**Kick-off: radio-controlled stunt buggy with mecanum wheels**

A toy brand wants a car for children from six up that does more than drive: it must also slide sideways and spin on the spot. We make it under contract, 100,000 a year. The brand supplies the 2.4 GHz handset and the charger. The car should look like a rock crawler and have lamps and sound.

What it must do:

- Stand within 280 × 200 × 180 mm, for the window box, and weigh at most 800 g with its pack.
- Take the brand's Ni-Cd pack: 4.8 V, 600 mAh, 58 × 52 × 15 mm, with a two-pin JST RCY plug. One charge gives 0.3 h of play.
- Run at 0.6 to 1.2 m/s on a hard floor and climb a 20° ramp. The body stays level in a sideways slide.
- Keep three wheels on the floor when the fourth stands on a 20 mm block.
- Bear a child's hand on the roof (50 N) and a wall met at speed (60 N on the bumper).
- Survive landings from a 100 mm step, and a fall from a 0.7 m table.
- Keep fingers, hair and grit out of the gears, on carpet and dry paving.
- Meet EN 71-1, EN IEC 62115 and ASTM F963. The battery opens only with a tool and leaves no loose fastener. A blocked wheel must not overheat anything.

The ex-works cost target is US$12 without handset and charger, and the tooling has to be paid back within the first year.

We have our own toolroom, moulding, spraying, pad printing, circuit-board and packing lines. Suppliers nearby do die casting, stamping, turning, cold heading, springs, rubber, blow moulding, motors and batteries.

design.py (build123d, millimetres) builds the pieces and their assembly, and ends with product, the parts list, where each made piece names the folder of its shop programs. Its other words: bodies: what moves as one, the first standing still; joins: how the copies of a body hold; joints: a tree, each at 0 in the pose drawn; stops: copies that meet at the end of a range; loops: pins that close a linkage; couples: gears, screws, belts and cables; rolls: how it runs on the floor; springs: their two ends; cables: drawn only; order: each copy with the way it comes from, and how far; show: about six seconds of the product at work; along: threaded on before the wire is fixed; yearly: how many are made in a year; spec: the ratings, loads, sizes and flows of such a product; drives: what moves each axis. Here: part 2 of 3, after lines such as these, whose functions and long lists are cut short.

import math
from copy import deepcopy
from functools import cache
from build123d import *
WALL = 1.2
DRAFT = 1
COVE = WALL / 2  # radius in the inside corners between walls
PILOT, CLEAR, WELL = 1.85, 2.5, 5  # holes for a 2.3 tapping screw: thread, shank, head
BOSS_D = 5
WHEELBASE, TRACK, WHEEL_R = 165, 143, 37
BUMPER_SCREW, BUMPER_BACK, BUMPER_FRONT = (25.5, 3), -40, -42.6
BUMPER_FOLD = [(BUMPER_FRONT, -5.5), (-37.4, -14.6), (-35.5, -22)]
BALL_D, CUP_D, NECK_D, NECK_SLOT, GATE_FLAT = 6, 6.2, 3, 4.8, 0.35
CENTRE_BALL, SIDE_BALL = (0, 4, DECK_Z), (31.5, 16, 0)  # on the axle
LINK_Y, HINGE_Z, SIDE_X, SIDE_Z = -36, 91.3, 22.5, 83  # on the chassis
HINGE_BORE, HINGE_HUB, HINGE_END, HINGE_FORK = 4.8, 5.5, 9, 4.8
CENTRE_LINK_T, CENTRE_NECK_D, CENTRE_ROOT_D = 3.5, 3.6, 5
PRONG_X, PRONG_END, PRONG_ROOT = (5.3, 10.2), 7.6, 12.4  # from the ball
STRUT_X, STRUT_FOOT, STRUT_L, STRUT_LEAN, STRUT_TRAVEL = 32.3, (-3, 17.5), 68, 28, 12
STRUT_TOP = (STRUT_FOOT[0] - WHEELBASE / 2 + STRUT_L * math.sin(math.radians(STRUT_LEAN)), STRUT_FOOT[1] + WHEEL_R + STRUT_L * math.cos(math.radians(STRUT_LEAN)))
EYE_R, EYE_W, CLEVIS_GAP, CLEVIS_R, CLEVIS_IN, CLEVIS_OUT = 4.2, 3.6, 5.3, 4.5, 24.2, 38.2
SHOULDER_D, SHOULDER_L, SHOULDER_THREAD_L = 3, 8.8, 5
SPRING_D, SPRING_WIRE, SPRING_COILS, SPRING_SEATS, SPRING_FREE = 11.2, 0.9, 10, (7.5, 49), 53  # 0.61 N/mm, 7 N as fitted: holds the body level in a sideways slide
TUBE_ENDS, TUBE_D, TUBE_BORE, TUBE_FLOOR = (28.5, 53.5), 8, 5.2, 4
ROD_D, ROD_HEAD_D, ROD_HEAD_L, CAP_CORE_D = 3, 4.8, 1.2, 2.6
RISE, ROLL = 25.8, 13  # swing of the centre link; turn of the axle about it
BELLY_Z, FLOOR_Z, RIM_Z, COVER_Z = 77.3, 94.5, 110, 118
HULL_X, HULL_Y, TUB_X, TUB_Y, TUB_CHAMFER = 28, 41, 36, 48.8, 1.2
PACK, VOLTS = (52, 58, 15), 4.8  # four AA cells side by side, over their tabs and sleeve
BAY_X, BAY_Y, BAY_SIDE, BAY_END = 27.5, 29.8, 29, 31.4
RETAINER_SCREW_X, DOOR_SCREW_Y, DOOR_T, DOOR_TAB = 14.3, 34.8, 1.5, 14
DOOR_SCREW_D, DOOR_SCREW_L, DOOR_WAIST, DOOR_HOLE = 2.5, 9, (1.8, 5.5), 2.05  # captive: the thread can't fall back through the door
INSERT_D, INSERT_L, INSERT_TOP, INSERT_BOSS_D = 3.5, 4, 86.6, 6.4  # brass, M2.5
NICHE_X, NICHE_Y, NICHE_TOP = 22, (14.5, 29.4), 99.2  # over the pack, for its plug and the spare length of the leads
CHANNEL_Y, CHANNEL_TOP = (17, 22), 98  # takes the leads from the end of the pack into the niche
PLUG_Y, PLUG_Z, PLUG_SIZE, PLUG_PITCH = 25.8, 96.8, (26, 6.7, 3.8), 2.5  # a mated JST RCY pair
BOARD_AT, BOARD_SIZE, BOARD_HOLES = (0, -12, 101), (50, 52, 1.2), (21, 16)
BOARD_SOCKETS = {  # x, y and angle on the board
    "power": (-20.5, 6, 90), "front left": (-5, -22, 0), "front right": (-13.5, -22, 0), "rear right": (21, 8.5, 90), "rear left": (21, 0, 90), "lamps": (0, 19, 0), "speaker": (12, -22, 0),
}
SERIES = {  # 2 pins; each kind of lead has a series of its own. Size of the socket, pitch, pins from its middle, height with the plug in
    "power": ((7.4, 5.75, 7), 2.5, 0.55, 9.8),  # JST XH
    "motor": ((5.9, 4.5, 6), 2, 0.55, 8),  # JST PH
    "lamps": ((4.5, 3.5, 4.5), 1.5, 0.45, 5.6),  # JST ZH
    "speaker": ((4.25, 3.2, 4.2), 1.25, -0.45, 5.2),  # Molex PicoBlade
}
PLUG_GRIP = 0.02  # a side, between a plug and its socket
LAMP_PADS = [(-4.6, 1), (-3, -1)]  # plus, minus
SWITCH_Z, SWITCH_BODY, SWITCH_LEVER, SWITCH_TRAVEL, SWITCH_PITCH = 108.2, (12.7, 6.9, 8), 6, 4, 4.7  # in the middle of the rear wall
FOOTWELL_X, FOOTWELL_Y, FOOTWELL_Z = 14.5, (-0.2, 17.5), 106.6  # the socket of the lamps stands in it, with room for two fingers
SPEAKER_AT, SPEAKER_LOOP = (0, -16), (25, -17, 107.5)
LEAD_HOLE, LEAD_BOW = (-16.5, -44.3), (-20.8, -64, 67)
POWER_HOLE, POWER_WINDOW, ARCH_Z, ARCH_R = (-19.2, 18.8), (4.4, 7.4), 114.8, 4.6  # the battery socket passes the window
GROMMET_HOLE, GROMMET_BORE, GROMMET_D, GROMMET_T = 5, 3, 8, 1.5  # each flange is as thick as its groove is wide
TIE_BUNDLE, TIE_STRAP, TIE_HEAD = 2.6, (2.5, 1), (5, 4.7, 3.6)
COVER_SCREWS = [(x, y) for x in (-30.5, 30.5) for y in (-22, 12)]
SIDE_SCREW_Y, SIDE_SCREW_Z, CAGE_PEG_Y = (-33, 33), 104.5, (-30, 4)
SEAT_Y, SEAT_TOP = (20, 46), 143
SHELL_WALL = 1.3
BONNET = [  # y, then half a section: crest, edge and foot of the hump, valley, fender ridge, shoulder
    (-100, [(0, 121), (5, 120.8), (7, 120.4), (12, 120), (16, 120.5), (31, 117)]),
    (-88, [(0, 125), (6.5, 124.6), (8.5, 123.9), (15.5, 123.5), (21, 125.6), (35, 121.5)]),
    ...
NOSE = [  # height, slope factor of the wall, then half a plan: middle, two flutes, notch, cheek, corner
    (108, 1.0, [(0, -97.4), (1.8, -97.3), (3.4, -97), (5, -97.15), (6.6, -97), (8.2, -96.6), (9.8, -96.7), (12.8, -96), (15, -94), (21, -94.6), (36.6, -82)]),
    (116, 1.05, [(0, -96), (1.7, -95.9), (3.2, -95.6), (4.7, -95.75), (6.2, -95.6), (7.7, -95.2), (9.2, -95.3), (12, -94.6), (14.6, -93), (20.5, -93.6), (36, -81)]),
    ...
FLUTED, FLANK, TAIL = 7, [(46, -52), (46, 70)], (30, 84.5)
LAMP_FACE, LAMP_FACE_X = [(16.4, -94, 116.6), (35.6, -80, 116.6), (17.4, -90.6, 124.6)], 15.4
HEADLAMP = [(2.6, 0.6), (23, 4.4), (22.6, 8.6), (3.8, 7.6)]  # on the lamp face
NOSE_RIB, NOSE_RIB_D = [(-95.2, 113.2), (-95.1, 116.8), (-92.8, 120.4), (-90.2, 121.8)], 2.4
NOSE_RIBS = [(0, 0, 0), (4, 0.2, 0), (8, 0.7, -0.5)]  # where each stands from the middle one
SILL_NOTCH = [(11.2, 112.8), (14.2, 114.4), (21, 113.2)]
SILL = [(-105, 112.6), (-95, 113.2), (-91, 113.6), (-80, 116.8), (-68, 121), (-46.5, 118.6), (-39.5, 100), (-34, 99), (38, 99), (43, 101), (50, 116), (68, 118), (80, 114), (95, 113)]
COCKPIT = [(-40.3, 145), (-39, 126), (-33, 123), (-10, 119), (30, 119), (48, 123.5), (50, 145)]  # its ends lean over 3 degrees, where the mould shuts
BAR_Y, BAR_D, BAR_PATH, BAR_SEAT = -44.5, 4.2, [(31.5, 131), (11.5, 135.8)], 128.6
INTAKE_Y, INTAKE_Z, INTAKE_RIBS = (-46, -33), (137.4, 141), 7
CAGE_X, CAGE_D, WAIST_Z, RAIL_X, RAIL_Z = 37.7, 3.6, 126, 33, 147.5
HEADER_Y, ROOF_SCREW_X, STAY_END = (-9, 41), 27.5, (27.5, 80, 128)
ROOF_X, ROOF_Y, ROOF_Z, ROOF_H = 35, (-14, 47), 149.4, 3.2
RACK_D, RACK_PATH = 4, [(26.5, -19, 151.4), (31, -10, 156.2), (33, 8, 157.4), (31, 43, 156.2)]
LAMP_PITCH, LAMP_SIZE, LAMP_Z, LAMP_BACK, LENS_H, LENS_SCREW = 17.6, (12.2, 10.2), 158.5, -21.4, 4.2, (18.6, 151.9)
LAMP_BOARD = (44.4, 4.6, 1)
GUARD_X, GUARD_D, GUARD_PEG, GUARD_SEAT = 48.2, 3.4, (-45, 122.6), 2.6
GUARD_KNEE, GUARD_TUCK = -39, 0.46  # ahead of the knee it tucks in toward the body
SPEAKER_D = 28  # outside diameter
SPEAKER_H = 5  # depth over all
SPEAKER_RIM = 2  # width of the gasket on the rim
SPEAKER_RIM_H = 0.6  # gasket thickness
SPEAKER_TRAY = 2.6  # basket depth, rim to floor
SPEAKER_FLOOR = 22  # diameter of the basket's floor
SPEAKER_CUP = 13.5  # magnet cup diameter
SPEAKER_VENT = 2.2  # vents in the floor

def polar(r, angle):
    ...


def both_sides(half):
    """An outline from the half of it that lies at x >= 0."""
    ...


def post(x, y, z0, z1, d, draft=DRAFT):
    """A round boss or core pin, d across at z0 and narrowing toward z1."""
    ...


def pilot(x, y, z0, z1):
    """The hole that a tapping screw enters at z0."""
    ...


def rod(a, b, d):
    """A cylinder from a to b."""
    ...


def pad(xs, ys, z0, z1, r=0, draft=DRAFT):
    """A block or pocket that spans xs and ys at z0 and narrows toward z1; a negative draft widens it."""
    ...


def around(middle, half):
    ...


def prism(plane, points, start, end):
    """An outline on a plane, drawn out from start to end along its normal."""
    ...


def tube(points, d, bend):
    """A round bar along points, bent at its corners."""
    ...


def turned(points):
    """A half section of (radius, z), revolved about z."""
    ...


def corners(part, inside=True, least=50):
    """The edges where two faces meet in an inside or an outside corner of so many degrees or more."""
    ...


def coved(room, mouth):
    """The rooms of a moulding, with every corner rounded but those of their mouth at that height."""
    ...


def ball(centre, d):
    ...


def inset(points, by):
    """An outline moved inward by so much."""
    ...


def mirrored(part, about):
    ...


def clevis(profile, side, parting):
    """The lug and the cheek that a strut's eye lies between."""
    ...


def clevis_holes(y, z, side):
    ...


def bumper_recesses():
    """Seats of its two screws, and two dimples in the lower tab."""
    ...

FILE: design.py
def make_bumper():
    front, back = BUMPER_FRONT, BUMPER_BACK
    (_, fold), (knee_y, knee), (_, toe) = BUMPER_FOLD
    face = Plane.XZ.offset(-front)
    sheet = [(front, 12), *BUMPER_FOLD, *[(y + back - front, z) for y, z in reversed(BUMPER_FOLD)], (back, 12)]
    with BuildPart() as bumper:
        add(prism(Plane.YZ, sheet, -40, 40))
        add(prism(Plane.XZ, both_sides([(0, 8.2), (17, 8.2), (33, 5.6), (34.4, 3), (31.2, knee), (12.6, knee - 0.4), (12, toe + 0.6), (0, toe + 0.6)]), 20, 60), mode=Mode.INTERSECT)
        with BuildPart():  # raised panel
            with BuildSketch(face):
                with BuildLine():
                    Polyline((-18.2, fold + 1.3), (-21, fold + 4), (-17, 7), (17, 7), (21, fold + 4), (18.2, fold + 1.3))
                    ThreePointArc((18.2, fold + 1.3), (0, fold + 0.3), (-18.2, fold + 1.3))
                make_face()
            extrude(amount=2, both=True)
            add(prism(Plane.YZ, [(front + 1, 7), (front, 7), (front - 1.6, fold + 1.2), (front - 1.2, fold), (front + 1, fold)], -30, 30), mode=Mode.INTERSECT)
        with BuildPart():  # border of the lower tab
            add(prism(Plane.YZ, [(y - 0.8, z) for y, z in BUMPER_FOLD] + [(y + 1, z) for y, z in reversed(BUMPER_FOLD)], -20, 20))
            add(prism(Plane.XZ, both_sides([(0, toe + 1.8), (10.8, toe + 1.8), (11.6, knee + 3.6), (12.6, knee + 3.6), (12.6, knee - 0.4), (12, toe + 0.6), (0, toe + 0.6)]), 20, 60), mode=Mode.INTERSECT)
        add(tube([(-24.4, front, -2.4), (-11, front, 18), (11, front, 18), (24.4, front, -2.4)], 4.6, 17))
        for s in (-1, 1):
            add([ball((s * 24.4, front, -2.4), 4.8), ball((s * 31.6, front, 3.2), 4.2)])
            add(rod((s * 31.6, front, 3.2), (s * 11.4, front, 15.4), 3.8))
            add(prism(Plane.YZ, [(front + 1.4, fold - 0.6), (front - 0.6, fold - 1.4), (front, fold - 4), (front + 1.6, fold - 4.6), (knee_y - 1.2, knee - 1), (knee_y + 0.8, knee - 1), (knee_y + 0.8, knee + 0.4)], s * 19.6 - 1, s * 19.6 + 1))  # tow lugs
            add(rod((s * BUMPER_SCREW[0], front, BUMPER_SCREW[1]), (s * BUMPER_SCREW[0], back + 1, BUMPER_SCREW[1]), CLEAR), mode=Mode.SUBTRACT)
        add(bumper_recesses(), mode=Mode.SUBTRACT)
        with BuildSketch(face):  # dummy bolt heads
            with Locations((0, 4.4)):
                with GridLocations(8.3, 0, 4, 1):
                    RegularPolygon(2, 6)
        extrude(amount=1.5, taper=10)
    return bumper.part


# ---------------------------------------------------------------- links and struts

CENTRE_SPAN = Vector(0, CENTRE_BALL[1] - WHEELBASE / 2 - LINK_Y, CENTRE_BALL[2] + WHEEL_R - HINGE_Z)
SIDE_SPAN = Vector(0, SIDE_BALL[1] - WHEELBASE / 2 - LINK_Y, WHEEL_R - SIDE_Z)
CENTRE_SLOPE = math.degrees(math.atan2(-CENTRE_SPAN.Z, -CENTRE_SPAN.Y))


def link_ball(x, y):
    """A ball end, cored from both faces."""
    with BuildPart() as end:
        add(ball((x, y, 0), BALL_D))
        add([post(x, y, s * BALL_D / 2, s * 0.8, 2, 5) for s in (-1, 1)], mode=Mode.SUBTRACT)
    return end.part


def make_centre_link():
    """Its two prongs, beside the neck, end the axle's roll."""
    length, thick, root = CENTRE_SPAN.length, CENTRE_LINK_T, CENTRE_ROOT_D / 2
    with BuildPart() as link:
        with BuildSketch() as plan:
            Polygon(*both_sides([(HINGE_HUB, 0), (HINGE_HUB, 8.5), (PRONG_X[1], length - PRONG_END)]), align=None)
            Polygon(*both_sides([(1.7, length - 36), (4.3, length - 16.5)]), align=None, mode=Mode.SUBTRACT)
            fillet(plan.vertices().filter_by(lambda v: v.Y > 10), 0.8)
        extrude(amount=thick / 2, both=True)
        add([pad(around(0, PRONG_X[0]), (length - PRONG_ROOT, length), s * thick / 2, s * 0.8, 1) for s in (-1, 1)], mode=Mode.SUBTRACT)
        add(rod((-HINGE_HUB, 0, 0), (HINGE_HUB, 0, 0), CENTRE_ROOT_D))
        with Locations(Rot(0, 90, 0)):
            stub = HINGE_BORE / 2 - 0.1
            add(turned([(0, -HINGE_END), (stub - 0.4, -HINGE_END), (stub, 0.4 - HINGE_END), (stub, HINGE_END - 0.4), (stub - 0.4, HINGE_END), (0, HINGE_END)]))
        with Locations(Plane((0, length, 0), z_dir=(0, -1, 0)).location):  # the neck takes the axle's side loads, and thickens toward its root
            add(turned([(0, 2), (CENTRE_NECK_D / 2 - 0.05, 2), (root, 7), (root, PRONG_ROOT - 1), (thick / 2 - 0.3, PRONG_ROOT + 2), (0, PRONG_ROOT + 2)]))
        add(link_ball(0, length))
    return link.part


def make_side_link():
    length, crank, neck = SIDE_SPAN.length, SIDE_BALL[0] - SIDE_X, 6.5
    with BuildPart() as link:
        with BuildSketch():
            with BuildLine():
                FilletPolyline((0, neck), (0, 13), (crank, length - neck - 2.5), (crank, length - neck), radius=8)
            trace(line_width=3.8)
        extrude(amount=2, both=True)
        chamfer(link.edges().group_by(Axis.Z)[0] + link.edges().group_by(Axis.Z)[-1], 0.6)
        add([rod((0, 2, 0), (0, neck + 1, 0), NECK_D), rod((crank, length - neck - 1, 0), (crank, length - 2, 0), NECK_D)])
        add([link_ball(0, 0), link_ball(crank, length)])
        split(bisect_by=Plane.ZX.offset(GATE_FLAT - BALL_D / 2), keep=Keep.TOP)  # the gate's scar lies under the ball's surface
    return link.part


def strut_eye(stem):
    """An eye about x on a stem along z. Its hole flares both ways, so that the strut can rock on its screw."""
    r, w = SHOULDER_D / 2 + 0.1, CLEVIS_GAP / 2 - 0.5
    with BuildPart() as eye:
        with BuildSketch(Plane.YZ):
            Circle(EYE_R)
            with Locations((0, stem / 2)):
                Rectangle(6, abs(stem))
        extrude(amount=EYE_W / 2, both=True)
        fillet(eye.edges().filter_by(lambda e: abs(e.center().X) > 1 and abs(e.center().Z - stem) > 0.1), 0.7)
        with Locations(Rot(0, 90, 0)):
            add(turned([(0, -w), (2.5, -w), (3.2, 0.1 - EYE_W / 2), (3.2, EYE_W / 2 - 0.1), (2.5, w), (0, w)]))
            add(turned([(0, -w), (r + 0.5, -w), (r, -0.3), (r, 0.3), (r + 0.5, w), (0, w)]), mode=Mode.SUBTRACT)
    return eye.part


def make_strut_foot():
    seat, top, r = SPRING_SEATS[0], TUBE_ENDS[0] - STRUT_TRAVEL, ROD_D / 2 - 0.02  # pressed on the rod's knurl
    with BuildPart() as foot:
        add(strut_eye(seat - 1))
        add(turned([(0, seat - 1.9), (6.2, seat - 1.6), (6.2, seat - 0.05), (TUBE_D / 2, seat + 0.03), (TUBE_D / 2, top - 0.6), (TUBE_D / 2 - 0.5, top - 0.08), (0, top + 0.06)]))
        with BuildSketch(Plane.XY.offset(seat + 2)):  # leaves four ribs on the spigot
            with GridLocations(TUBE_D + 1.6, TUBE_D + 1.6, 2, 2):
                Rectangle(TUBE_D, TUBE_D)
            Circle(ROD_D / 2 + 1.4, mode=Mode.SUBTRACT)
        extrude(amount=top - seat, mode=Mode.SUBTRACT)
        add(turned([(0, seat), (r, seat), (r, top - 0.4), (r + 0.5, top + 0.1), (0, top + 0.1)]), mode=Mode.SUBTRACT)
    return foot.part


def make_strut_tube():
    low, high = TUBE_ENDS
    seat, guide, r = SPRING_SEATS[1], ROD_D / 2 + 0.1, TUBE_BORE / 2
    with BuildPart() as barrel:
        with BuildSketch(Plane.XZ):
            Polygon((guide, low), (TUBE_D / 2 - 0.4, low), (TUBE_D / 2, low + 0.4), (TUBE_D / 2 + 0.25, seat), (6.1, seat), (6, high - 0.4), (5.6, high), (r + 0.5, high), (r + 0.2, high - 0.3),
                    (r, low + TUBE_FLOOR), (guide + 0.2, low + TUBE_FLOOR), (guide, low + TUBE_FLOOR - 0.2), align=None)
        revolve(axis=Axis.Z)
    return barrel.part


def make_strut_cap():
    seat, r = TUBE_ENDS[1] - STRUT_L, TUBE_BORE / 2 + 0.12
    with BuildPart() as cap:
        add(strut_eye(seat + 1))
        add(turned([(0, seat + 1.8), (4.6, seat + 1.5), (4.6, seat + 0.03), (r, seat - 0.02), (r, seat - 4.6), (r - 0.4, seat - 5), (0, seat - 5.05)]))
        add(post(0, 0, seat - 5.1, seat, CAP_CORE_D, 0), mode=Mode.SUBTRACT)
        with BuildSketch(Plane.YZ.offset(EYE_W / 2), Plane.YZ.offset(-EYE_W / 2)):
            with Locations((0, seat / 2 - 1)):
                SlotOverall(7, 2.6, rotation=90)
        extrude(amount=1, both=True, mode=Mode.SUBTRACT)
    return cap.part


def strut_rod_outline():
    low, head, r = SPRING_SEATS[0], TUBE_ENDS[0] + TUBE_FLOOR, ROD_D / 2
    return [(0, low), (r - 0.3, low), (r, low + 0.3), (r, head), (ROD_HEAD_D / 2, head), (ROD_HEAD_D / 2, head + ROD_HEAD_L - 0.3), (ROD_HEAD_D / 2 - 0.3, head + ROD_HEAD_L), (0, head + ROD_HEAD_L)]


def make_strut_rod():
    with BuildPart() as piston:
        with BuildSketch(Plane.XZ):
            Polygon(*strut_rod_outline(), align=None)
        revolve(axis=Axis.Z)
    return piston.part


def make_spring():
    """As fitted, with a closed and ground turn at each end."""
    length, r, closed = SPRING_SEATS[1] - SPRING_SEATS[0], (SPRING_D - SPRING_WIRE) / 2, SPRING_WIRE + 0.1
    with BuildPart() as spring:
        for z, turns, height in ((0, 1, closed), (closed, SPRING_COILS, length - 2 * closed), (length - closed, 1, closed)):
            with BuildLine() as coil:
                Helix(height / turns, height, r, center=(0, 0, z))
            with BuildSketch(Plane.XZ):
                with Locations((r, z)):
                    Circle(SPRING_WIRE / 2)
            sweep(path=coil.line, is_frenet=True)
        split(bisect_by=Plane.XY, keep=Keep.TOP)
        split(bisect_by=Plane.XY.offset(length), keep=Keep.BOTTOM)
    return spring.part


# ---------------------------------------------------------------- chassis


def on_board(x, y, above=0):
    return BOARD_AT[0] + x, BOARD_AT[1] + y, BOARD_AT[2] + BOARD_SIZE[2] + above


def board_posts():
    return [on_board(sx * BOARD_HOLES[0], sy * BOARD_HOLES[1])[:2] for sx, sy in ((1, 1), (-1, -1), (1, -1), (-1, 1))]


def tub_side_holes(side):
    """The holes along x in one side of the tub."""
    pilots = [rod((side * (TUB_X - 7), y, SIDE_SCREW_Z), (side * (TUB_X + 1), y, SIDE_SCREW_Z), PILOT) for y in SIDE_SCREW_Y]
    return pilots + [hole for end in (1, -1) for hole in clevis_holes(end * STRUT_TOP[0], STRUT_TOP[1], side)]


def tub_corings(grow):
    """Pockets from below in the cover's bosses and the strut towers."""
    bosses = [post(x, y, FLOOR_Z - 1, RIM_Z - 8.4 + grow, 2.8 + 2 * grow) for x, y in COVER_SCREWS]
    lug = (CLEVIS_IN + STRUT_X - CLEVIS_GAP / 2) / 2
    towers = [pad(around(sx * lug, 1.2 + grow), around(sy * (STRUT_TOP[0] - 0.2), 2.8 + grow), FLOOR_Z, STRUT_TOP[1] - 2.6 + grow, draft=0.6) for sx in (-1, 1) for sy in (-1, 1)]
    return bosses + towers


def bump_stop():
    """The lip that the centre link meets at the top of its swing"""
    slope = math.radians(CENTRE_SLOPE - RISE)
    link = Plane((0, LINK_Y, HINGE_Z), z_dir=(0, -math.sin(slope), math.cos(slope))).offset(CENTRE_LINK_T / 2)
    return pad(around(0, HINGE_HUB - 1), (-HULL_Y - 3.4, -HULL_Y - 1.4), FLOOR_Z, SIDE_Z).split(link)


def tub_body(thin):
    """The tub's outside, or the room in it when made thinner by the wall."""
    with BuildPart() as body:
        add(pad(around(0, TUB_X - thin), around(0, TUB_Y - thin), RIM_Z, FLOOR_Z + thin, 1.8 - 0.8 * thin))
        chamfer(body.edges().group_by(Axis.Z)[0], TUB_CHAMFER - 0.5 * thin)
    return body.part


def niche(grow):
    """The niche and its channel, or their outside when grown by the wall."""
    rooms = [((-NICHE_X, NICHE_X), NICHE_Y, NICHE_TOP), ((NICHE_X - 2, BAY_X - 0.3), CHANNEL_Y, CHANNEL_TOP)]
    return [pad((x0 - grow, x1 + grow), (y0 - grow, y1 + grow), FLOOR_Z - 1, top + grow, 0.8 + grow / 2) for (x0, x1), (y0, y1), top in rooms]


def tub_room():
    """The room in the tub, round the niche and the two cheeks of the switch's cradle"""
    deck, (length, _, depth) = FLOOR_Z + WALL, SWITCH_BODY
    cradle = [pad((s * (SWITCH_PITCH + 0.7), s * (length / 2 + 1.4)), (SWITCH_FRONT - depth - 1.4, TUB_Y - 0.7), deck, SWITCH_Z + 1, draft=0.6) for s in (-1, 1)]
    with BuildPart() as room:
        add(tub_body(WALL))
        add(niche(WALL) + cradle, mode=Mode.SUBTRACT)
        fillet(corners(room.part, False).filter_by(lambda e: abs(e.center().Z - deck) < 0.01), COVE)
    return room.part


def hinge_fork():
    """The slot, with a lead-in, that holds the stubs of a centre link until its retainer is on"""
    xs, ys, mouth = around(0, HINGE_END + 0.3), around(LINK_Y, HINGE_BORE / 2), HINGE_Z - HINGE_FORK
    return [rod((xs[0], LINK_Y, HINGE_Z), (xs[1], LINK_Y, HINGE_Z), HINGE_BORE), pad(xs, ys, HINGE_Z, mouth, draft=-0.6), pad(xs, ys, mouth + 1.2, mouth, draft=-25)]


SWITCH_FRONT = TUB_Y - WALL - 0.15


def switch_notch():
    return pad(around(0, SWITCH_TRAVEL + 0.6), (SWITCH_FRONT, TUB_Y + 1), RIM_Z, SWITCH_Z - 1.9, draft=3)


def make_tub():
    deck, (y, z) = FLOOR_Z + WALL, STRUT_TOP
    with BuildSketch() as tower:
        Polygon((-TUB_Y + 1.1, FLOOR_Z + 4), (-TUB_Y + 1.1, RIM_Z), (-TUB_Y - 0.15, RIM_Z), (y + CLEVIS_R, z), (y - CLEVIS_R, z), (y - CLEVIS_R - 0.2, RIM_Z), align=None)
        with Locations(STRUT_TOP):
            Circle(CLEVIS_R)
    with BuildPart() as end:  # the link mounts of one axle
        add(pad((-HULL_X, HULL_X), (-HULL_Y, -BAY_Y - 0.6), FLOOR_Z, SIDE_Z))
        add(pad((-18, 18), (WALL - HULL_Y + 0.6, 0.1 - BAY_END), SIDE_Z, FLOOR_Z), mode=Mode.SUBTRACT)
        add(pad(around(0, 13.3), (-HULL_Y - 1, 0.6 - HULL_Y), SIDE_Z, SIDE_Z + 3.7), mode=Mode.SUBTRACT)  # sunk panel
        for s in (-1, 1):
            add([post(s * RETAINER_SCREW_X, LINK_Y, FLOOR_Z, SIDE_Z, BOSS_D), pad(around(s * RETAINER_SCREW_X, 1.7), (1 - HULL_Y, LINK_Y), FLOOR_Z, SIDE_Z)])
            add(pad((s * (HINGE_HUB + 0.15), s * (HINGE_END + 1.7)), (0.9 - HULL_Y, -BAY_Y - 1), FLOOR_Z, HINGE_Z - HINGE_FORK, draft=0.6))
            add(clevis(tower.sketch, s, RIM_Z))
            add([ball((s * SIDE_X, LINK_Y, SIDE_Z), CUP_D), pilot(s * RETAINER_SCREW_X, LINK_Y, SIDE_Z, FLOOR_Z - 1)], mode=Mode.SUBTRACT)
            add(pad(around(s * SIDE_X, NECK_SLOT / 2), (-HULL_Y - 1, LINK_Y - 2.3), SIDE_Z, SIDE_Z + 3.4), mode=Mode.SUBTRACT)
        add(pad(around(0, HINGE_HUB + 0.5), (-HULL_Y - 1, WALL - HULL_Y + 1.1), SIDE_Z, FLOOR_Z), mode=Mode.SUBTRACT)
        add(bump_stop())
        add(hinge_fork(), mode=Mode.SUBTRACT)
    with BuildPart() as tub:
        add(tub_body(0))
        add(pad((-BAY_SIDE, BAY_SIDE), (-BAY_END, BAY_END), FLOOR_Z, BELLY_Z + DOOR_T))
        fillet(corners(tub.part).filter_by(Axis.Y), COVE)
        with PolarLocations(0, 2):
            add(end.part)
        fillet(corners(tub.part).filter_by(lambda e: abs(e.center().Z - FLOOR_Z) < 0.01 and abs(abs(e.center().Y) - HULL_Y) < 0.01), COVE)
        add(coved(pad((-BAY_X, BAY_X), (-BAY_Y, BAY_Y), BELLY_Z + DOOR_T, FLOOR_Z, 1), BELLY_Z + DOOR_T), mode=Mode.SUBTRACT)
        add(tub_room(), mode=Mode.SUBTRACT)
        add([room for cell in niche(0) for room in coved(cell, FLOOR_Z - 1)], mode=Mode.SUBTRACT)
        add(pad(*[around(at, size / 2) for at, size in zip(POWER_HOLE, POWER_WINDOW)], NICHE_TOP, NICHE_TOP + WALL, 0.4, 0), mode=Mode.SUBTRACT)
        add([post(x, y, deck, BOARD_AT[2], BOSS_D) for x, y in board_posts()] + [post(x, y, deck, RIM_Z, BOSS_D + 0.3) for x, y in COVER_SCREWS])
        add([post(x, y, BOARD_AT[2], BOARD_AT[2] + 2, 2.3, 3) for x, y in board_posts()[2:]])
        add([pad((s * (TUB_X - 8), s * (TUB_X - 0.7)), around(y, 2.3), deck, SIDE_SCREW_Z + 2.6, 0.6) for s in (-1, 1) for y in SIDE_SCREW_Y])
        add([pilot(x, y, BOARD_AT[2], deck - 0.1) for x, y in board_posts()[:2]] + [pilot(x, y, RIM_Z, RIM_Z - 7) for x, y in COVER_SCREWS], mode=Mode.SUBTRACT)
        add(tub_corings(0), mode=Mode.SUBTRACT)
        length, width, depth = SWITCH_BODY  # the switch drops into a cradle, and its lever into a notch in the rim
        add(pad(around(0, length / 2 + 0.2), (SWITCH_FRONT - depth - 0.2, SWITCH_FRONT + 0.2), RIM_Z, SWITCH_Z - width / 2), mode=Mode.SUBTRACT)
        add(switch_notch(), mode=Mode.SUBTRACT)
        with PolarLocations(0, 2):
            add([post(s * SIDE_X, LINK_Y, deck, SIDE_Z + CUP_D / 2 + WALL, 6.6) for s in (-1, 1)], mode=Mode.SUBTRACT)
            add(pad(around(LEAD_HOLE[0], 4), around(LEAD_HOLE[1], 2.4), FLOOR_Z, deck, 1, 0), mode=Mode.SUBTRACT)
        add(tub_side_holes(1) + tub_side_holes(-1), mode=Mode.SUBTRACT)
    return tub.part


RETAINER_SEAT = SIDE_Z - 2.4


def make_link_retainer():
    """Its two fingers enter the forks of the tub, locate it and close the hinge."""
    front, back, floor = 0.2 - HULL_Y, -BAY_END, BELLY_Z + 2 * DOOR_T
    with BuildPart() as bar:
        add(pad((0.2 - HULL_X, HULL_X - 0.2), (front, back), SIDE_Z, BELLY_Z, 1))
        add(pad((-10.4, 10.4), (front + 1.3, back - 1.2), SIDE_Z, floor, 0.6), mode=Mode.SUBTRACT)
        add(post(0, -DOOR_SCREW_Y, floor, INSERT_TOP, INSERT_BOSS_D, 0.6))
        for s in (-1, 1):
            add(pad((s * (HINGE_HUB + 0.6), s * (HINGE_END + 0.3)), around(LINK_Y, HINGE_BORE / 2), floor, HINGE_Z - 1.7, draft=0.6))
            add([ball((s * SIDE_X, LINK_Y, SIDE_Z), CUP_D), post(s * RETAINER_SCREW_X, LINK_Y, BELLY_Z, RETAINER_SEAT, WELL), post(s * RETAINER_SCREW_X, LINK_Y, RETAINER_SEAT, SIDE_Z, CLEAR, 0)], mode=Mode.SUBTRACT)
            add(pad(around(s * SIDE_X, NECK_SLOT / 2), (front - 1, LINK_Y + 0.2), SIDE_Z, BELLY_Z, draft=-DRAFT), mode=Mode.SUBTRACT)
            add(pad(around(s * SIDE_X, NECK_SLOT / 2 + 1.2), (front - 1, LINK_Y), BELLY_Z, SIDE_Z - 3.2), mode=Mode.SUBTRACT)  # the link swings clear beyond the roll stops
        add(rod((-HINGE_END - 1, LINK_Y, HINGE_Z), (HINGE_END + 1, LINK_Y, HINGE_Z), HINGE_BORE), mode=Mode.SUBTRACT)
        add(pad(around(0, DOOR_TAB / 2 + 0.3), (-DOOR_SCREW_Y - 3.7, back + 2), BELLY_Z, BELLY_Z + DOOR_T, 1.5), mode=Mode.SUBTRACT)
        add(post(0, -DOOR_SCREW_Y, BELLY_Z, INSERT_TOP, DOOR_SCREW_D + 0.4, 0), mode=Mode.SUBTRACT)  # the door screw backs out into it
        add(post(0, -DOOR_SCREW_Y, INSERT_TOP, INSERT_TOP - INSERT_L, INSERT_D - 0.08, 0), mode=Mode.SUBTRACT)  # the screw draws the insert onto the shoulder
    return bar.part


def make_battery_door():
    with BuildPart() as door:
        with BuildSketch():
            RectangleRounded(2 * BAY_SIDE - 0.8, 2 * BAY_END - 0.4, 1.5)
            RectangleRounded(DOOR_TAB, 2 * DOOR_SCREW_Y + 6.8, 1.5)
            with Locations((0, -DOOR_SCREW_Y), (0, DOOR_SCREW_Y)):
                Circle(DOOR_HOLE / 2, mode=Mode.SUBTRACT)
        extrude(amount=DOOR_T)
        with BuildSketch():  # grip
            with GridLocations(0, 4, 1, 5):
                SlotOverall(24, 1.6)
        extrude(amount=0.4, mode=Mode.SUBTRACT)
        add([pad((2 - BAY_X, BAY_X - 2), (s * (BAY_Y - 1.4), s * (BAY_Y - 0.2)), DOOR_T, DOOR_T + 2) for s in (-1, 1)])  # locate it in the bay
    return door.part


def seat_body(thin):
    """The seat backs, and the pylon between them."""
    y0, y1 = SEAT_Y[0] + thin, SEAT_Y[1] - thin
    bench = inset(both_sides([(32, COVER_Z - 6), (30.4, 133), (26, 135), (24.8, SEAT_TOP - 0.8), (23.6, SEAT_TOP)]), thin)
    pylon = inset(both_sides([(19, COVER_Z - 6), (18, SEAT_TOP - 2), (17, SEAT_TOP + 2.8)]), thin)
    with BuildPart() as seats:
        add(prism(Plane.XZ, bench, -SEAT_Y[1], 1 - SEAT_Y[0]))
        add(prism(Plane.YZ, [(y0 - 0.6, COVER_Z - 8), (y0 + 5, SEAT_TOP + 4), (y1 - 3, SEAT_TOP + 4), (y1, COVER_Z - 8)], -40, 40), mode=Mode.INTERSECT)
        with BuildPart(mode=Mode.ADD):
            add(prism(Plane.XZ, pylon, -SEAT_Y[1], 1 - SEAT_Y[0]))
            add(prism(Plane.YZ, [(y0 + 9, COVER_Z - 8), (y0 + 11, SEAT_TOP + 4), (y1 - 3, SEAT_TOP + 4), (y1, COVER_Z - 8)], -40, 40), mode=Mode.INTERSECT)
    return seats.part


def cover_body(thin):
    with BuildPart() as body:
        add(pad((thin - TUB_X, TUB_X - thin), (thin - TUB_Y, TUB_Y - thin), RIM_Z, COVER_Z - thin, 2 - 0.6 * thin))
        add(seat_body(thin))
        split(bisect_by=Plane.XY.offset(RIM_Z), keep=Keep.TOP)
    return body.part


COVER_SEAT, BAR_POST_Z = RIM_Z + 2, BAR_SEAT - 3


def footwell(grow):
    return pad(around(0, FOOTWELL_X + grow), (FOOTWELL_Y[0] - grow, FOOTWELL_Y[1] + grow), COVER_Z, FOOTWELL_Z - grow, 2 + grow)


def socket_hole():
    x, y, _ = on_board(*BOARD_SOCKETS["lamps"][:2])
    length, width, _ = SERIES["lamps"][0]
    return pad(around(x, length / 2 + 1.5), around(y, width / 2 + 1.5), FOOTWELL_Z - WALL, FOOTWELL_Z, 0.6, 15)


def make_cabin_cover():
    under = COVER_Z - WALL
    with BuildPart() as cover:
        add(cover_body(0))
        fillet(corners(cover.part), COVE)
        add(prism(Plane.XZ, both_sides([(10.4, SEAT_TOP - 1), (3.6, SEAT_TOP + 5.6)]), -SEAT_Y[0] - 12, -SEAT_Y[0] - 7) & pad((-20, 20), (SEAT_Y[0] + 8, SEAT_Y[0] + 11), SEAT_TOP - 1, SEAT_TOP + 6))
        add(coved(cover_body(WALL), RIM_Z), mode=Mode.SUBTRACT)
        add([post(s * BAR_PATH[0][0], BAR_Y, COVER_Z, BAR_POST_Z, BOSS_D + 0.4) for s in (-1, 1)])
        add([pilot(s * BAR_PATH[0][0], BAR_Y, BAR_POST_Z, COVER_Z - 0.2) for s in (-1, 1)], mode=Mode.SUBTRACT)
        with Locations((*SPEAKER_AT, under)):
            add(turned([(12, 0), (12, -1), (SPEAKER_D / 2 + 0.1, -1), (SPEAKER_D / 2 + 0.2, -3), (SPEAKER_D / 2 + 1.3, -3), (SPEAKER_D / 2 + 1.4, 0)]))
        add(footwell(WALL))
        fillet(corners(cover.part).filter_by(lambda e: abs(e.center().Z - under) < 0.01), COVE)
        add([post(x, y, under, RIM_Z, WELL + 2.8) for x, y in COVER_SCREWS])
        add([pad((x, math.copysign(TUB_X - 0.7, x)), around(y, 3.4), under, RIM_Z) for x, y in COVER_SCREWS])
        add([hole for x, y in COVER_SCREWS for hole in (post(x, y, COVER_Z, COVER_SEAT, WELL + 0.2), post(x, y, RIM_Z, COVER_SEAT, CLEAR, 0))], mode=Mode.SUBTRACT)
        add([pad((s * (TUB_X - WALL - 1.4), s * (TUB_X - WALL - 0.2)), around(y, 3), under, RIM_Z - 1.5, draft=0.6) for s in (-1, 1) for y in (-42, 42)])  # tongues in the tub
        add([pad((s * (TUB_X - WALL - 1), s * (TUB_X - 0.7)), around(y, 2.8), under, RIM_Z, draft=0.6) for s in (-1, 1) for y in (-42, 42)])
        add([pad(around(s * SWITCH_PITCH, 0.7), (SEAT_Y[1] - 1.2, TUB_Y - 0.7), under + 0.4, SWITCH_Z + SWITCH_BODY[1] / 2, draft=0.6) for s in (-1, 1)])  # hold the switch down
        with Locations((*SPEAKER_AT, under)):
            for r, count in ((0, 1), (4.6, 6), (9.2, 12)):
                with PolarLocations(r, count):
                    Cylinder(1.5, 2 * WALL, mode=Mode.SUBTRACT)
        add([*coved(footwell(0), COVER_Z), socket_hole()], mode=Mode.SUBTRACT)
        add([rod((s * (TUB_X - 5), y, COVER_Z + 1), (s * (TUB_X + 1), y, COVER_Z + 1), 3.2) for s in (-1, 1) for y in CAGE_PEG_Y], mode=Mode.SUBTRACT)
    return cover.part


# ---------------------------------------------------------------- body


def lamp_plane():
    a, b, c = map(Vector, LAMP_FACE)
    return Plane(a, x_dir=b - a, z_dir=(b - a).cross(c - a))


@cache
def shell_body(thin):
    """The body's outer shape: sections along the car, trimmed by the plans of the nose and by the headlamp faces."""
    with BuildPart() as along:
        for y, half in BONNET:
            p = inset(both_sides([*half, (half[-1][0] + 1.4, 90)]), thin * 1.04)
            with BuildSketch(Plane.XZ.offset(-y)):
                with BuildLine():
                    for k in (-4, -1, 2):  # valley, hump, valley
                        ThreePointArc(p[k], p[k + 1], p[k + 2])
                    Line(p[-2], p[-1])
                    Line(p[1], p[2])
                    Polyline(p[4:-3])
                make_face()
        loft()
    with BuildPart() as plans:
        for z, slope, half in NOSE:
            tail = TAIL[0], TAIL[1] - 0.06 * (z - NOSE[0][0])
            front = [(x, y + thin * slope) for x, y in half[:-1]]
            side = [(x - thin * slope * 0.9, y + thin * slope * 0.6) for x, y in (half[-1], FLANK[0])] + [(x - 0.6 * thin, y - thin) for x, y in (FLANK[1], tail)]
            with BuildSketch(Plane.XY.offset(z)):
                with BuildLine():
                    Spline(both_sides(front[FLUTED::-1]))
                    Polyline(both_sides([*front[FLUTED:], *side]))
                make_face()
        loft()
    with BuildPart() as lamp:
        add(pad((LAMP_FACE_X - thin, 50), (-110, -55), 105, 140, draft=-8))
        split(bisect_by=lamp_plane().offset(-thin), keep=Keep.TOP)
    with BuildPart() as body:
        add(plans.part)
        add(pad((-50, 50), (-70, 70), 92, NOSE[0][0] + 1, draft=0))
        add(along.part, mode=Mode.INTERSECT)
        add([lamp.part, lamp.part.mirror(Plane.YZ)], mode=Mode.SUBTRACT)
    return body.part


def shell_room():
    """The room under the body, rounded along the fender ridges and across the tail"""
    room = shell_body(SHELL_WALL).solid()
    return room.fillet(COVE, corners(room, False).filter_by(lambda e: e.center().Z > COVER_Z and e.center().Y > BAR_Y))

def below_sill():
    with BuildPart() as room:
        add(prism(Plane.YZ, [(-140, 60), (-140, SILL[0][1]), *SILL, (140, SILL[-1][1]), (140, 60)], -90, 90))
        notch = [(SILL_NOTCH[0][0], 100), *SILL_NOTCH, (SILL_NOTCH[-1][0], 100)]
        add([prism(Plane.XZ, [(s * x, z) for x, z in notch], 89, 140) for s in (-1, 1)])
    return room.part


def headlamp():
    with BuildPart() as lamp:
        with BuildSketch(lamp_plane().offset(-0.2)):
            Polygon(*HEADLAMP, align=None)
        extrude(amount=0.5, taper=35)
    return lamp.part


def cockpit():
    return prism(Plane.YZ, COCKPIT, -60, 60)


def shell_side_holes(side):
    return [rod((side * 38.5, y, z), (side * 48, y, z), d) for y, z, d in [(*GUARD_PEG, 3.3)] + [(y, SIDE_SCREW_Z, 7.2) for y in SIDE_SCREW_Y]]


def make_body_shell():
    x = BAR_PATH[0][0]
    with BuildPart() as shell:
        add([shell_body(0), headlamp(), headlamp().mirror(Plane.YZ)])
        add([tube([(across, y + back, z + up) for y, z in NOSE_RIB], NOSE_RIB_D, 3) for across, back, up in both_sides(NOSE_RIBS)])
        add(shell_room(), mode=Mode.SUBTRACT)
        add([post(s * x, BAR_Y, BAR_SEAT + 3, BAR_POST_Z, 8.6) & shell_body(SHELL_WALL / 2) for s in (-1, 1)])  # seats of the bonnet bar
        add([below_sill(), cockpit()], mode=Mode.SUBTRACT)
        add([post(s * x, BAR_Y, BAR_SEAT - 1.4, BAR_SEAT + 6, 7.2, -DRAFT) for s in (-1, 1)], mode=Mode.SUBTRACT)
        add([post(s * x, BAR_Y, BAR_POST_Z, BAR_SEAT, CLEAR, 0) for s in (-1, 1)], mode=Mode.SUBTRACT)
        add(shell_side_holes(1) + shell_side_holes(-1), mode=Mode.SUBTRACT)
    return shell.part


def intake_body(thin):
    y0, y1 = INTAKE_Y
    with BuildPart() as box:
        add(prism(Plane.XZ, both_sides([(15 - thin, BAR_PATH[1][1]), (14.6 - thin, INTAKE_Z[0] - thin / 3), (12 - thin / 2, INTAKE_Z[1] - thin)]), -y1, -y0))
        add(pad((-20, 20), (y0 + 3.2 * thin, y1 - thin), BAR_PATH[1][1], INTAKE_Z[1], draft=4), mode=Mode.INTERSECT)
    return box.part


BAR_SCREW_Z = BAR_SEAT + 1.4


def make_bonnet_bar():
    (x, low), (knee, high) = BAR_PATH
    with BuildPart() as bar:
        add(tube([(-x, BAR_Y, low), (-knee, BAR_Y, high), (knee, BAR_Y, high), (x, BAR_Y, low)], BAR_D, 14))
        add(intake_body(0))
        add(intake_body(WALL), mode=Mode.SUBTRACT)
        with Locations((0, sum(INTAKE_Y) / 2, 0)):
            with GridLocations(3.1, 0, INTAKE_RIBS, 1):
                add(pad((-0.9, 0.9), (-5.6, 5.6), INTAKE_Z[1], INTAKE_Z[1] + 1.4, draft=8))
        add([pad(around(k * 4, 1.5), around(BAR_Y - 1.1, 0.9), high, high + 2.9, 0.5, 3) for k in (-1, 0, 1)])
        for s in (-1, 1):
            add([post(s * x, BAR_Y, low, low + 2.4, 6.9), post(s * x, BAR_Y, low, BAR_SEAT - 1.4, 6.9)])
            add(pad((s * (x + 2.6), s * (x + 6.6)), around(BAR_Y, 1.8), low, low + 2.3, 0.8))
            add([post(s * x, BAR_Y, low + 3, BAR_SCREW_Z, WELL - 0.2), post(s * x, BAR_Y, BAR_POST_Z, BAR_SCREW_Z, CLEAR, 0)], mode=Mode.SUBTRACT)
    return bar.part


def roof_screws():
    return [(s * ROOF_SCREW_X, y) for s in (1, -1) for y in HEADER_Y]


HEADER_Z = (ROOF_Z - 3.2, ROOF_Z)


def header_holes():
    return [post(ROOF_SCREW_X, y, HEADER_Z[0] - 1, z, d, 0) for y in HEADER_Y for z, d in ((HEADER_Z[1] + 1, CLEAR), (HEADER_Z[0], WELL))]


@cache
def make_cage_side():
    """The side at +x, with its half of the two roof headers."""
    front, rear = HEADER_Y
    foot = lambda y: (CAGE_X, y, WAIST_Z)
    rail = lambda y: (RAIL_X, y, RAIL_Z)
    with BuildPart() as cage:
        with BuildSketch(Plane.YZ.offset(CAGE_X)):  # behind the door
            Polygon((-38.6, 97), (39, 97), (39, WAIST_Z - 2), (33, WAIST_Z + 1.5), (20, WAIST_Z + 1.5), (16, 121), (0, 121), (-4, WAIST_Z + 1.5), (-12, WAIST_Z + 1.5), (-16, 121), (-28, 121), (-32, WAIST_Z + 1.5), (-38.6, WAIST_Z + 1.5), align=None)
            with Locations((-15, 108.4), (15, 108.4)):
                RectangleRounded(27, 16.8, 3, mode=Mode.SUBTRACT)
            with Locations([(y, SIDE_SCREW_Z) for y in SIDE_SCREW_Y]):
                Circle(CLEAR / 2, mode=Mode.SUBTRACT)
        extrude(amount=CAGE_X - TUB_X, both=True)
        with Locations(Plane.YZ.location):  # cored from the side of the tub
            pockets = [((-37.4, -29.7), (108, 116.4)), ((29.7, 37.8), (108, 122.6)), ((20.4, 28.5), (118, 125)), ((-11.6, -4.4), (118, 124.4)), ((-37.4, -32.8), (117.6, 124.4))]
            add([pad(ys, zs, TUB_X, CAGE_X - 0.1, 0.8) for ys, zs in pockets], mode=Mode.SUBTRACT)
        add(tube([foot(-35.6), rail(front - 1), rail(rear + 2), STAY_END], CAGE_D, 5))
        add(ball(STAY_END, CAGE_D + 0.6))
        for low, high in ((-8, 6), (27, rear - 5)):
            add(rod(foot(low), rail(high), CAGE_D - 0.5))
        with Locations(Plane.YZ.location):
            add([pad(around(y, 3.4), (HEADER_Z[0] - 0.35, HEADER_Z[1] + 0.05), RAIL_X + 0.4, 0.1, 0.8, 0.6) for y in HEADER_Y])
        add([rod((CAGE_X, y, COVER_Z + 1), (TUB_X - 4, y, COVER_Z + 1), 3) for y in CAGE_PEG_Y])
        add(header_holes(), mode=Mode.SUBTRACT)
    return cage.part


def make_cage_side_right():
    return mirrored(make_cage_side(), Plane.YZ)


def roof_body(thin):
    with BuildPart() as roof:
        for z, narrower in ((0, 0), (1, 0.03), (2.1, 0.7), (ROOF_H, 2.4)):
            with BuildSketch(Plane((0, sum(ROOF_Y) / 2, ROOF_Z + z * (1 - thin / ROOF_H)))):
                RectangleRounded(2 * (ROOF_X - narrower - thin), ROOF_Y[1] - ROOF_Y[0] - 2 * (1.4 * narrower + thin), 4 - thin)
        loft(ruled=True)
    return roof.part


def make_roof():
    top = ROOF_Z + ROOF_H
    with BuildPart() as roof:
        add(roof_body(0))
        add(roof_body(WALL), mode=Mode.SUBTRACT)
        add([pad(around(x, 4), (ROOF_Y[0] + 10, ROOF_Y[1] - 10), top, top + 0.5, 2, 35) for x in (-14, 0, 14)])
        add([post(x, y, top - 1, ROOF_Z + 0.05, 7) for x, y in roof_screws()])
        add([post(x, y, ROOF_Z, top + 1, 4.6, 0) for x, y in roof_screws()], mode=Mode.SUBTRACT)
    return roof.part


def lamp_outline(thin=0):
    """Three lamps on a bar, about the middle one."""
    with BuildSketch() as lamps:
        with GridLocations(LAMP_PITCH, 0, 3, 1):
            RectangleRounded(LAMP_SIZE[0] - 2 * thin, LAMP_SIZE[1] - 2 * thin, 1.6 - thin)
        Rectangle(2 * LAMP_PITCH, LAMP_BOARD[1] + 2.4 - 2 * thin)
    return lamps.sketch


def rack_holes():
    x, z = LENS_SCREW
    return [rod((s * x, LAMP_BACK - 1, z), (s * x, LAMP_BACK + 5.6, z), PILOT) for s in (-1, 1)]


def make_roof_rack():
    low, top = RACK_PATH[0][2], ROOF_Z + ROOF_H
    bridge, high = LAMP_Z + LAMP_BOARD[1] / 2 + 0.8, LAMP_Z + LAMP_SIZE[1] / 2 - 0.4
    w = LAMP_SIZE[0] / 2 - 0.4
    carrier = [(0, high), (w - 0.2, high), (w, bridge), (LAMP_PITCH - w, bridge), (LAMP_PITCH - w + 0.2, high), (LAMP_PITCH + w - 0.2, high), (LAMP_PITCH + w, low), (0, low)]
    with BuildPart() as rack:
        add(tube([(-x, y, z) for x, y, z in reversed(RACK_PATH)] + RACK_PATH, RACK_D, 5))
        add([ball((s * RACK_PATH[-1][0], *RACK_PATH[-1][1:]), RACK_D + 0.4) for s in (-1, 1)] + [ball((s * RACK_PATH[2][0], *RACK_PATH[2][1:]), RACK_D + 1) for s in (-1, 1)])
        add(rod((-ROOF_SCREW_X, HEADER_Y[1], RACK_PATH[-1][2]), (ROOF_SCREW_X, HEADER_Y[1], RACK_PATH[-1][2]), RACK_D - 0.8))
        add(prism(Plane.XZ, both_sides(carrier), -LAMP_BACK - 3, -LAMP_BACK) & pad((-30, 30), (LAMP_BACK, LAMP_BACK + 2.2), low, high + 1, draft=0.6))
        add([pad(around(s * LENS_SCREW[0], 2.3), (LAMP_BACK, LAMP_BACK + 6.6), low, z, 0.5) for s in (-1, 1) for z in (low - 1.8, low + 2.8)])
        for x, y in roof_screws():
            add([post(x, y, RACK_PATH[1][2], RACK_PATH[1][2] + 1.2, 6.2), post(x, y, RACK_PATH[1][2], top, 6.2), post(x, y, top, ROOF_Z + 0.05, 4.4, 0.6)])
        add([pilot(x, y, ROOF_Z, RACK_PATH[1][2] - 0.4) for x, y in roof_screws()] + rack_holes(), mode=Mode.SUBTRACT)
        add(pad((-w - 0.6, LAMP_PADS[1][0] + 0.9), (LAMP_BACK - 1, LAMP_BACK + 4), high + 1, LAMP_Z - 2), mode=Mode.SUBTRACT)  # the lamps' lead lies in this notch
    return rack.part


def make_lens():
    """Its back lies on z = 0; y is up."""
    ears = [(s * LENS_SCREW[0], LENS_SCREW[1] - LAMP_Z) for s in (-1, 1)]
    with BuildPart() as lens:
        with BuildSketch():
            add(lamp_outline())
            with Locations(ears):
                Circle(2.3)
        extrude(amount=LENS_H - 1.2)
        with BuildSketch(Plane.XY.offset(LENS_H - 1.2)):
            with GridLocations(LAMP_PITCH, 0, 3, 1):
                RectangleRounded(*LAMP_SIZE, 1.6)
        extrude(amount=1.2, taper=12)
        with BuildSketch():
            with GridLocations(LAMP_PITCH, 0, 3, 1):
                RectangleRounded(LAMP_SIZE[0] - 2.4, LAMP_SIZE[1] - 2.4, 0.5)
        extrude(amount=LENS_H - 1.4, mode=Mode.SUBTRACT)
        add(pad(around(0, LAMP_BOARD[0] / 2 + 0.1), around(0, LAMP_BOARD[1] / 2 + 0.1), 0, LAMP_BOARD[2] + 0.05, draft=0), mode=Mode.SUBTRACT)
        with BuildSketch(Plane.XY.offset(LENS_H)):  # the grid that spreads the light
            with GridLocations(LAMP_PITCH, 0, 3, 1):
                with GridLocations(2, 2, 5, 4):
                    Rectangle(1.4, 1.4)
        extrude(amount=-0.3, mode=Mode.SUBTRACT)
        add([post(x, y, 0, LENS_H - 1.2, CLEAR - 0.1, 0) for x, y in ears] + [post(x, y, LENS_H - 1.2, LENS_H, WELL - 0.4, 0) for x, y in ears], mode=Mode.SUBTRACT)
    return lens.part


def guard_x(y):
    return GUARD_X - GUARD_TUCK * max(GUARD_KNEE - y, 0)


@cache
def make_guard():
    """The guard at +x."""
    at = lambda *points: [(guard_x(y), y, z) for y, z in points]
    front, rear = SIDE_SCREW_Y
    (peg_y, peg_z), low, seat = GUARD_PEG, SIDE_SCREW_Z, 2 * CAGE_X - TUB_X
    hoop = [(front, low), (GUARD_KNEE, low), (-52, low), (-52, 112), (peg_y, 118), (peg_y, 125), (-52, 138), (GUARD_KNEE, 132), (4, 125), (38, 124), (rear, low)]
    with BuildPart() as guard:
        add(tube(at(*hoop), GUARD_D, 2.6))
        add(tube(at((-37, 131.6), (-36, 112), (-12, low - 1)), GUARD_D - 0.4, 5))
        add(rod(*at(GUARD_PEG, (-36.6, peg_z)), GUARD_D - 0.8))
        add(rod(*at((front, low - 1), (rear, low - 1)), GUARD_D + 0.2))
        add(rod(*at((3, 125.2), (16, low - 1)), GUARD_D - 0.4))
        with Locations(Plane.YZ.location):
            middle = guard_x(peg_y)
            add([post(*GUARD_PEG, middle, x, 5.4) for x in (middle + 2.2, middle - 2.8)] + [post(*GUARD_PEG, middle - 2.8, seat + 0.4, 3.1)])
            add(post(*GUARD_PEG, middle + 2.2, middle - 1.4, 2.4), mode=Mode.SUBTRACT)
            for y in SIDE_SCREW_Y:
                add([post(y, low, GUARD_X, x, 7) for x in (GUARD_X + 2, seat)])
                add([post(y, low, GUARD_X + 2, seat + GUARD_SEAT, WELL - 0.1, 0.6), post(y, low, seat, seat + GUARD_SEAT, CLEAR, 0)], mode=Mode.SUBTRACT)
    return guard.part


def make_guard_right():
    return mirrored(make_guard(), Plane.YZ)


# ---------------------------------------------------------------- electrics and screws


def make_main_board():
    with BuildPart() as board:
        with BuildSketch():
            Rectangle(*BOARD_SIZE[:2])
            with GridLocations(2 * BOARD_HOLES[0], 2 * BOARD_HOLES[1], 2, 2):
                Circle(1.35, mode=Mode.SUBTRACT)
        extrude(amount=BOARD_SIZE[2])
    return board.part


def make_lamp_board():
    with BuildPart() as board:
        with BuildSketch():
            Rectangle(*LAMP_BOARD[:2])
        extrude(amount=LAMP_BOARD[2])
    return board.part


def make_battery_pack():
    with BuildPart() as pack:
        with BuildSketch(Plane.YZ):
            SlotOverall(*PACK[1:])
        extrude(amount=PACK[0] / 2, both=True)
    return pack.part


def battery_plug_nose(grip=0):
    """The part of a JST RCY plug that lies in its socket, with the rib that keys it."""
    length, width, height = PLUG_SIZE
    xs = 6 - length / 2, 14 - length / 2
    return [pad(xs, around(0, width / 2 - 0.8 + grip), 0.8 - height / 2, height / 2 - 0.8, draft=0), pad(xs, (0.8, 1.8), 0.4 - height / 2, 0, draft=0)]


def make_battery_socket():
    """Open toward -x."""
    length, width, height = PLUG_SIZE
    with BuildPart() as socket:
        add(pad((6 - length / 2, length / 2), around(0, width / 2), -height / 2, height / 2, draft=0))
        add(battery_plug_nose(), mode=Mode.SUBTRACT)
    return socket.part


def make_battery_plug():
    length, width, height = PLUG_SIZE
    with BuildPart() as plug:
        add(battery_plug_nose(PLUG_GRIP))
        add(pad((-length / 2, 6 - length / 2), around(0, width / 2 - 0.4), 0.2 - height / 2, height / 2 - 0.2, draft=0))
    return plug.part


def make_grommet():
    """Slit, so that it goes round a finished lead. The middle of its groove lies on z = 0."""
    hole, r, rim, t = GROMMET_HOLE / 2, GROMMET_BORE / 2, GROMMET_D / 2, GROMMET_T / 2
    with BuildPart() as grommet:
        add(turned([(r, -3 * t), (rim, -3 * t), (rim, -t), (hole, -t), (hole, t), (rim, t), (rim, 3 * t), (r, 3 * t)]))
        fillet(grommet.edges().filter_by(GeomType.CIRCLE).filter_by(lambda e: e.radius > hole + 0.1), 0.8 * t)
        add(pad((0, rim + 1), around(0, 0.05), -4 * t, 4 * t, draft=0), mode=Mode.SUBTRACT)
    return grommet.part


def make_cable_tie():
    """Closed round a bundle along z, with its tail cut off; the head lies toward +x, +y."""
    r, (width, thick), (head_l, head_w, head_h) = TIE_BUNDLE / 2, TIE_STRAP, TIE_HEAD
    with BuildPart() as tie:
        with BuildSketch():
            Circle(r + thick)
            Rectangle(r + thick, r + thick, align=Align.MIN)
            Circle(r, mode=Mode.SUBTRACT)
        extrude(amount=width / 2, both=True)
        add(pad(around(r + thick / 2, head_l / 2), (r + 0.1, r + 0.1 + head_h), -head_w / 2, head_w / 2, 1, 0))
    return tie.part


def lead_plug_nose(size, grip=0):
    """The part of a lead's plug that lies in its socket, with the rib that keys it."""
    length, width, height = size
    return [pad(around(0, length / 2 - 0.55 + grip), around(0, width / 2 - 0.6), 1.6, height, draft=0), pad(around(0, 0.6), (0, width / 2), 2.6, height, draft=0)]


def make_board_socket(kind="motor"):
    length, width, height = size = SERIES[kind][0]
    with BuildPart() as socket:
        add(pad(around(0, length / 2), around(0, width / 2), 0, height, draft=0))
        add(lead_plug_nose(size), mode=Mode.SUBTRACT)
    return socket.part


def make_lead_plug(kind="motor"):
    size, _, _, top = SERIES[kind]
    length, width, height = size
    with BuildPart() as plug:
        add(lead_plug_nose(size, PLUG_GRIP))
        add(pad(around(0, length / 2 - 0.05), around(0, width / 2 - 0.2), height, top, draft=0))
    return plug.part


def make_power_socket():
    return make_board_socket("power")


def make_power_plug():
    return make_lead_plug("power")


def make_lamp_socket():
    return make_board_socket("lamps")


def make_lamp_plug():
    return make_lead_plug("lamps")


def make_speaker_socket():
    return make_board_socket("speaker")


def make_speaker_plug():
    return make_lead_plug("speaker")


def make_switch_body():
    length, width, height = SWITCH_BODY
    with BuildPart() as body:
        add(pad(around(0, length / 2), around(0, width / 2), 0, height, draft=0))
        add(pad(around(0, SWITCH_TRAVEL + 0.1), (-1.6, 1.6), height - 1, height, draft=0), mode=Mode.SUBTRACT)
        with GridLocations(SWITCH_PITCH, 0, 3, 1):
            add(pad((-0.6, 0.6), (-0.2, 0.2), 0, -3.2, draft=0))
    return body.part


def make_switch_lever():
    with BuildPart() as lever:
        add(pad((-SWITCH_TRAVEL, 0), (-1.5, 1.5), SWITCH_BODY[2] - 0.95, SWITCH_BODY[2] + SWITCH_LEVER, draft=0))
    return lever.part


def make_speaker_basket():
    a, b, g = SPEAKER_D / 2 - SPEAKER_RIM - 0.8, SPEAKER_FLOOR / 2, -SPEAKER_RIM_H
    with BuildPart() as basket:
        with BuildSketch(Plane.XZ):  # 0.5 mm sheet, pressed to a tray with a flat rim
            with BuildLine():
                Polyline((0, -SPEAKER_TRAY), (b, -SPEAKER_TRAY), (a, g), (SPEAKER_D / 2, g), (SPEAKER_D / 2, g - 0.5), (a + 0.5, g - 0.5), (b + 0.4, -SPEAKER_TRAY - 0.5), (0, -SPEAKER_TRAY - 0.5), close=True)
            make_face()
        revolve(axis=Axis.Z)
        with PolarLocations((SPEAKER_CUP + SPEAKER_FLOOR) / 4, 6):
            Cylinder(SPEAKER_VENT / 2, 100, mode=Mode.SUBTRACT)
        with Locations((0, 0, -SPEAKER_H)):
            Cylinder(SPEAKER_CUP / 2, SPEAKER_H - SPEAKER_TRAY, align=(Align.CENTER, Align.CENTER, Align.MIN))  # the magnet in its cup
        fillet(basket.edges().group_by(Axis.Z)[0], 0.5)
    return basket.part


def make_speaker_cone():
    a, g, c = SPEAKER_D / 2 - SPEAKER_RIM, -SPEAKER_RIM_H, SPEAKER_CUP * 0.36
    roll, low = 0.07 * SPEAKER_D, -SPEAKER_TRAY + 0.6
    with BuildPart() as cone:
        with BuildSketch(Plane.XZ):  # rim, roll, cone and dome: one curve drawn twice, 0.25 mm apart
            with BuildLine():
                for up in (0, 0.25):
                    Line((a - 0.02, g + up), (a - 0.8, g + up))
                    ThreePointArc((a - 0.8, g + up), (a - 0.8 - roll / 2, g + up + 0.1 * roll), (a - 0.8 - roll, g + up))
                    Line((a - 0.8 - roll, g + up), (c, low + up))
                    ThreePointArc((c, low + up), (c / 2, low + up + 0.19 * c), (0, low + up + 0.25 * c))
                Line((a - 0.02, g), (a - 0.02, g + 0.25))
                Line((0, low + 0.25 * c), (0, low + 0.25 * c + 0.25))
            make_face()
        revolve(axis=Axis.Z)
    return cone.part


def make_speaker_gasket():
    with BuildPart() as gasket:
        Cylinder(SPEAKER_D / 2, SPEAKER_RIM_H, align=(Align.CENTER, Align.CENTER, Align.MAX))
        Cylinder(SPEAKER_D / 2 - SPEAKER_RIM, SPEAKER_RIM_H, align=(Align.CENTER, Align.CENTER, Align.MAX), mode=Mode.SUBTRACT)
    return gasket.part


def make_speaker_terminals():
    wide = (SPEAKER_FLOOR - SPEAKER_CUP) / 2 - 0.6
    with BuildPart() as terminals:
        with Locations((0, -(SPEAKER_FLOOR + SPEAKER_CUP) / 4, -SPEAKER_TRAY - 0.5)):
            Box(SPEAKER_CUP * 0.38, wide, 0.6, align=(Align.CENTER, Align.CENTER, Align.MAX))
        with Locations((-SPEAKER_CUP * 0.1, -(SPEAKER_FLOOR + SPEAKER_CUP) / 4, -SPEAKER_TRAY - 1.1), (SPEAKER_CUP * 0.1, -(SPEAKER_FLOOR + SPEAKER_CUP) / 4, -SPEAKER_TRAY - 1.1)):
            Cylinder(min(wide, SPEAKER_CUP * 0.2) * 0.4, 0.2, align=(Align.CENTER, Align.CENTER, Align.MAX))  # solder
    return terminals.part


def cross_recess(top):
    return [pad(around(0, a), around(0, b), top, top - 1, draft=0) for a, b in ((1.1, 0.25), (0.25, 1.1))]


def make_screw(d, length):
    """A pan-head tapping screw."""
    head, high = 0.95 * d, 0.83 * d
    with BuildPart() as screw:
        add(turned([(0, -length), (0.1 * d, -length), (d / 2, 0.8 * d - length), (d / 2, 0), (head, 0), (head, 0.58 * high), (0.66 * head, high), (0, high)]))
        add(cross_recess(high), mode=Mode.SUBTRACT)
    return screw.part


def make_door_screw():
    """A pan head as ISO 7045, on a waisted shank."""
    r, (waist, neck) = DOOR_SCREW_D / 2, DOOR_WAIST
    with BuildPart() as screw:
        add(turned([(0, -DOOR_SCREW_L), (r - 0.3, -DOOR_SCREW_L), (r, 0.3 - DOOR_SCREW_L), (r, -neck), (waist / 2, -neck), (waist / 2, 0), (2 * r, 0), (2 * r, 0.9), (1.5, 2.1), (0, 2.1)]))
        add(cross_recess(2.1), mode=Mode.SUBTRACT)
    return screw.part


def make_door_insert():
    with BuildPart() as insert:
        add(turned([(DOOR_SCREW_D / 2, 0), (INSERT_D / 2, 0), (INSERT_D / 2, -INSERT_L), (DOOR_SCREW_D / 2, -INSERT_L)]))
    return insert.part


def make_shoulder_screw():
    tip = -SHOULDER_L - SHOULDER_THREAD_L
    with BuildPart() as screw:
        add(turned([(0, tip), (0.7, tip), (1.15, tip + 0.8), (1.15, -SHOULDER_L), (SHOULDER_D / 2, -SHOULDER_L), (SHOULDER_D / 2, 0), (2.7, 0), (2.7, 1), (1.9, 1.6), (0, 1.6)]))
        add(cross_recess(1.6), mode=Mode.SUBTRACT)
    return screw.part


# ---------------------------------------------------------------- where the copies stand

ENDS = ["front", "rear"]
CORNERS = [("front left", 0, 1), ("front right", 0, -1), ("rear right", 1, 1), ("rear left", 1, -1)]  # name, axle, side of that axle
TURNS = [Location(), Rot(0, 0, 180)]
AXLES = [turn * Pos(0, -WHEELBASE / 2, WHEEL_R) for turn in TURNS]
FLIP = Rot(180, 0, 0)


def facing(at, way):
    """A place whose z points that way."""
    return Plane(at, z_dir=way).location


def spindles(x, at, phases=(0, 0, 0, 0)):
    """At each corner, a place on an axis along the axle, z pointing to the wheel."""
    return [AXLES[a] * Plane((s * x, *at), x_dir=(0, *polar(1, phase)), z_dir=(s, 0, 0)).location for (_, a, s), phase in zip(CORNERS, phases)]
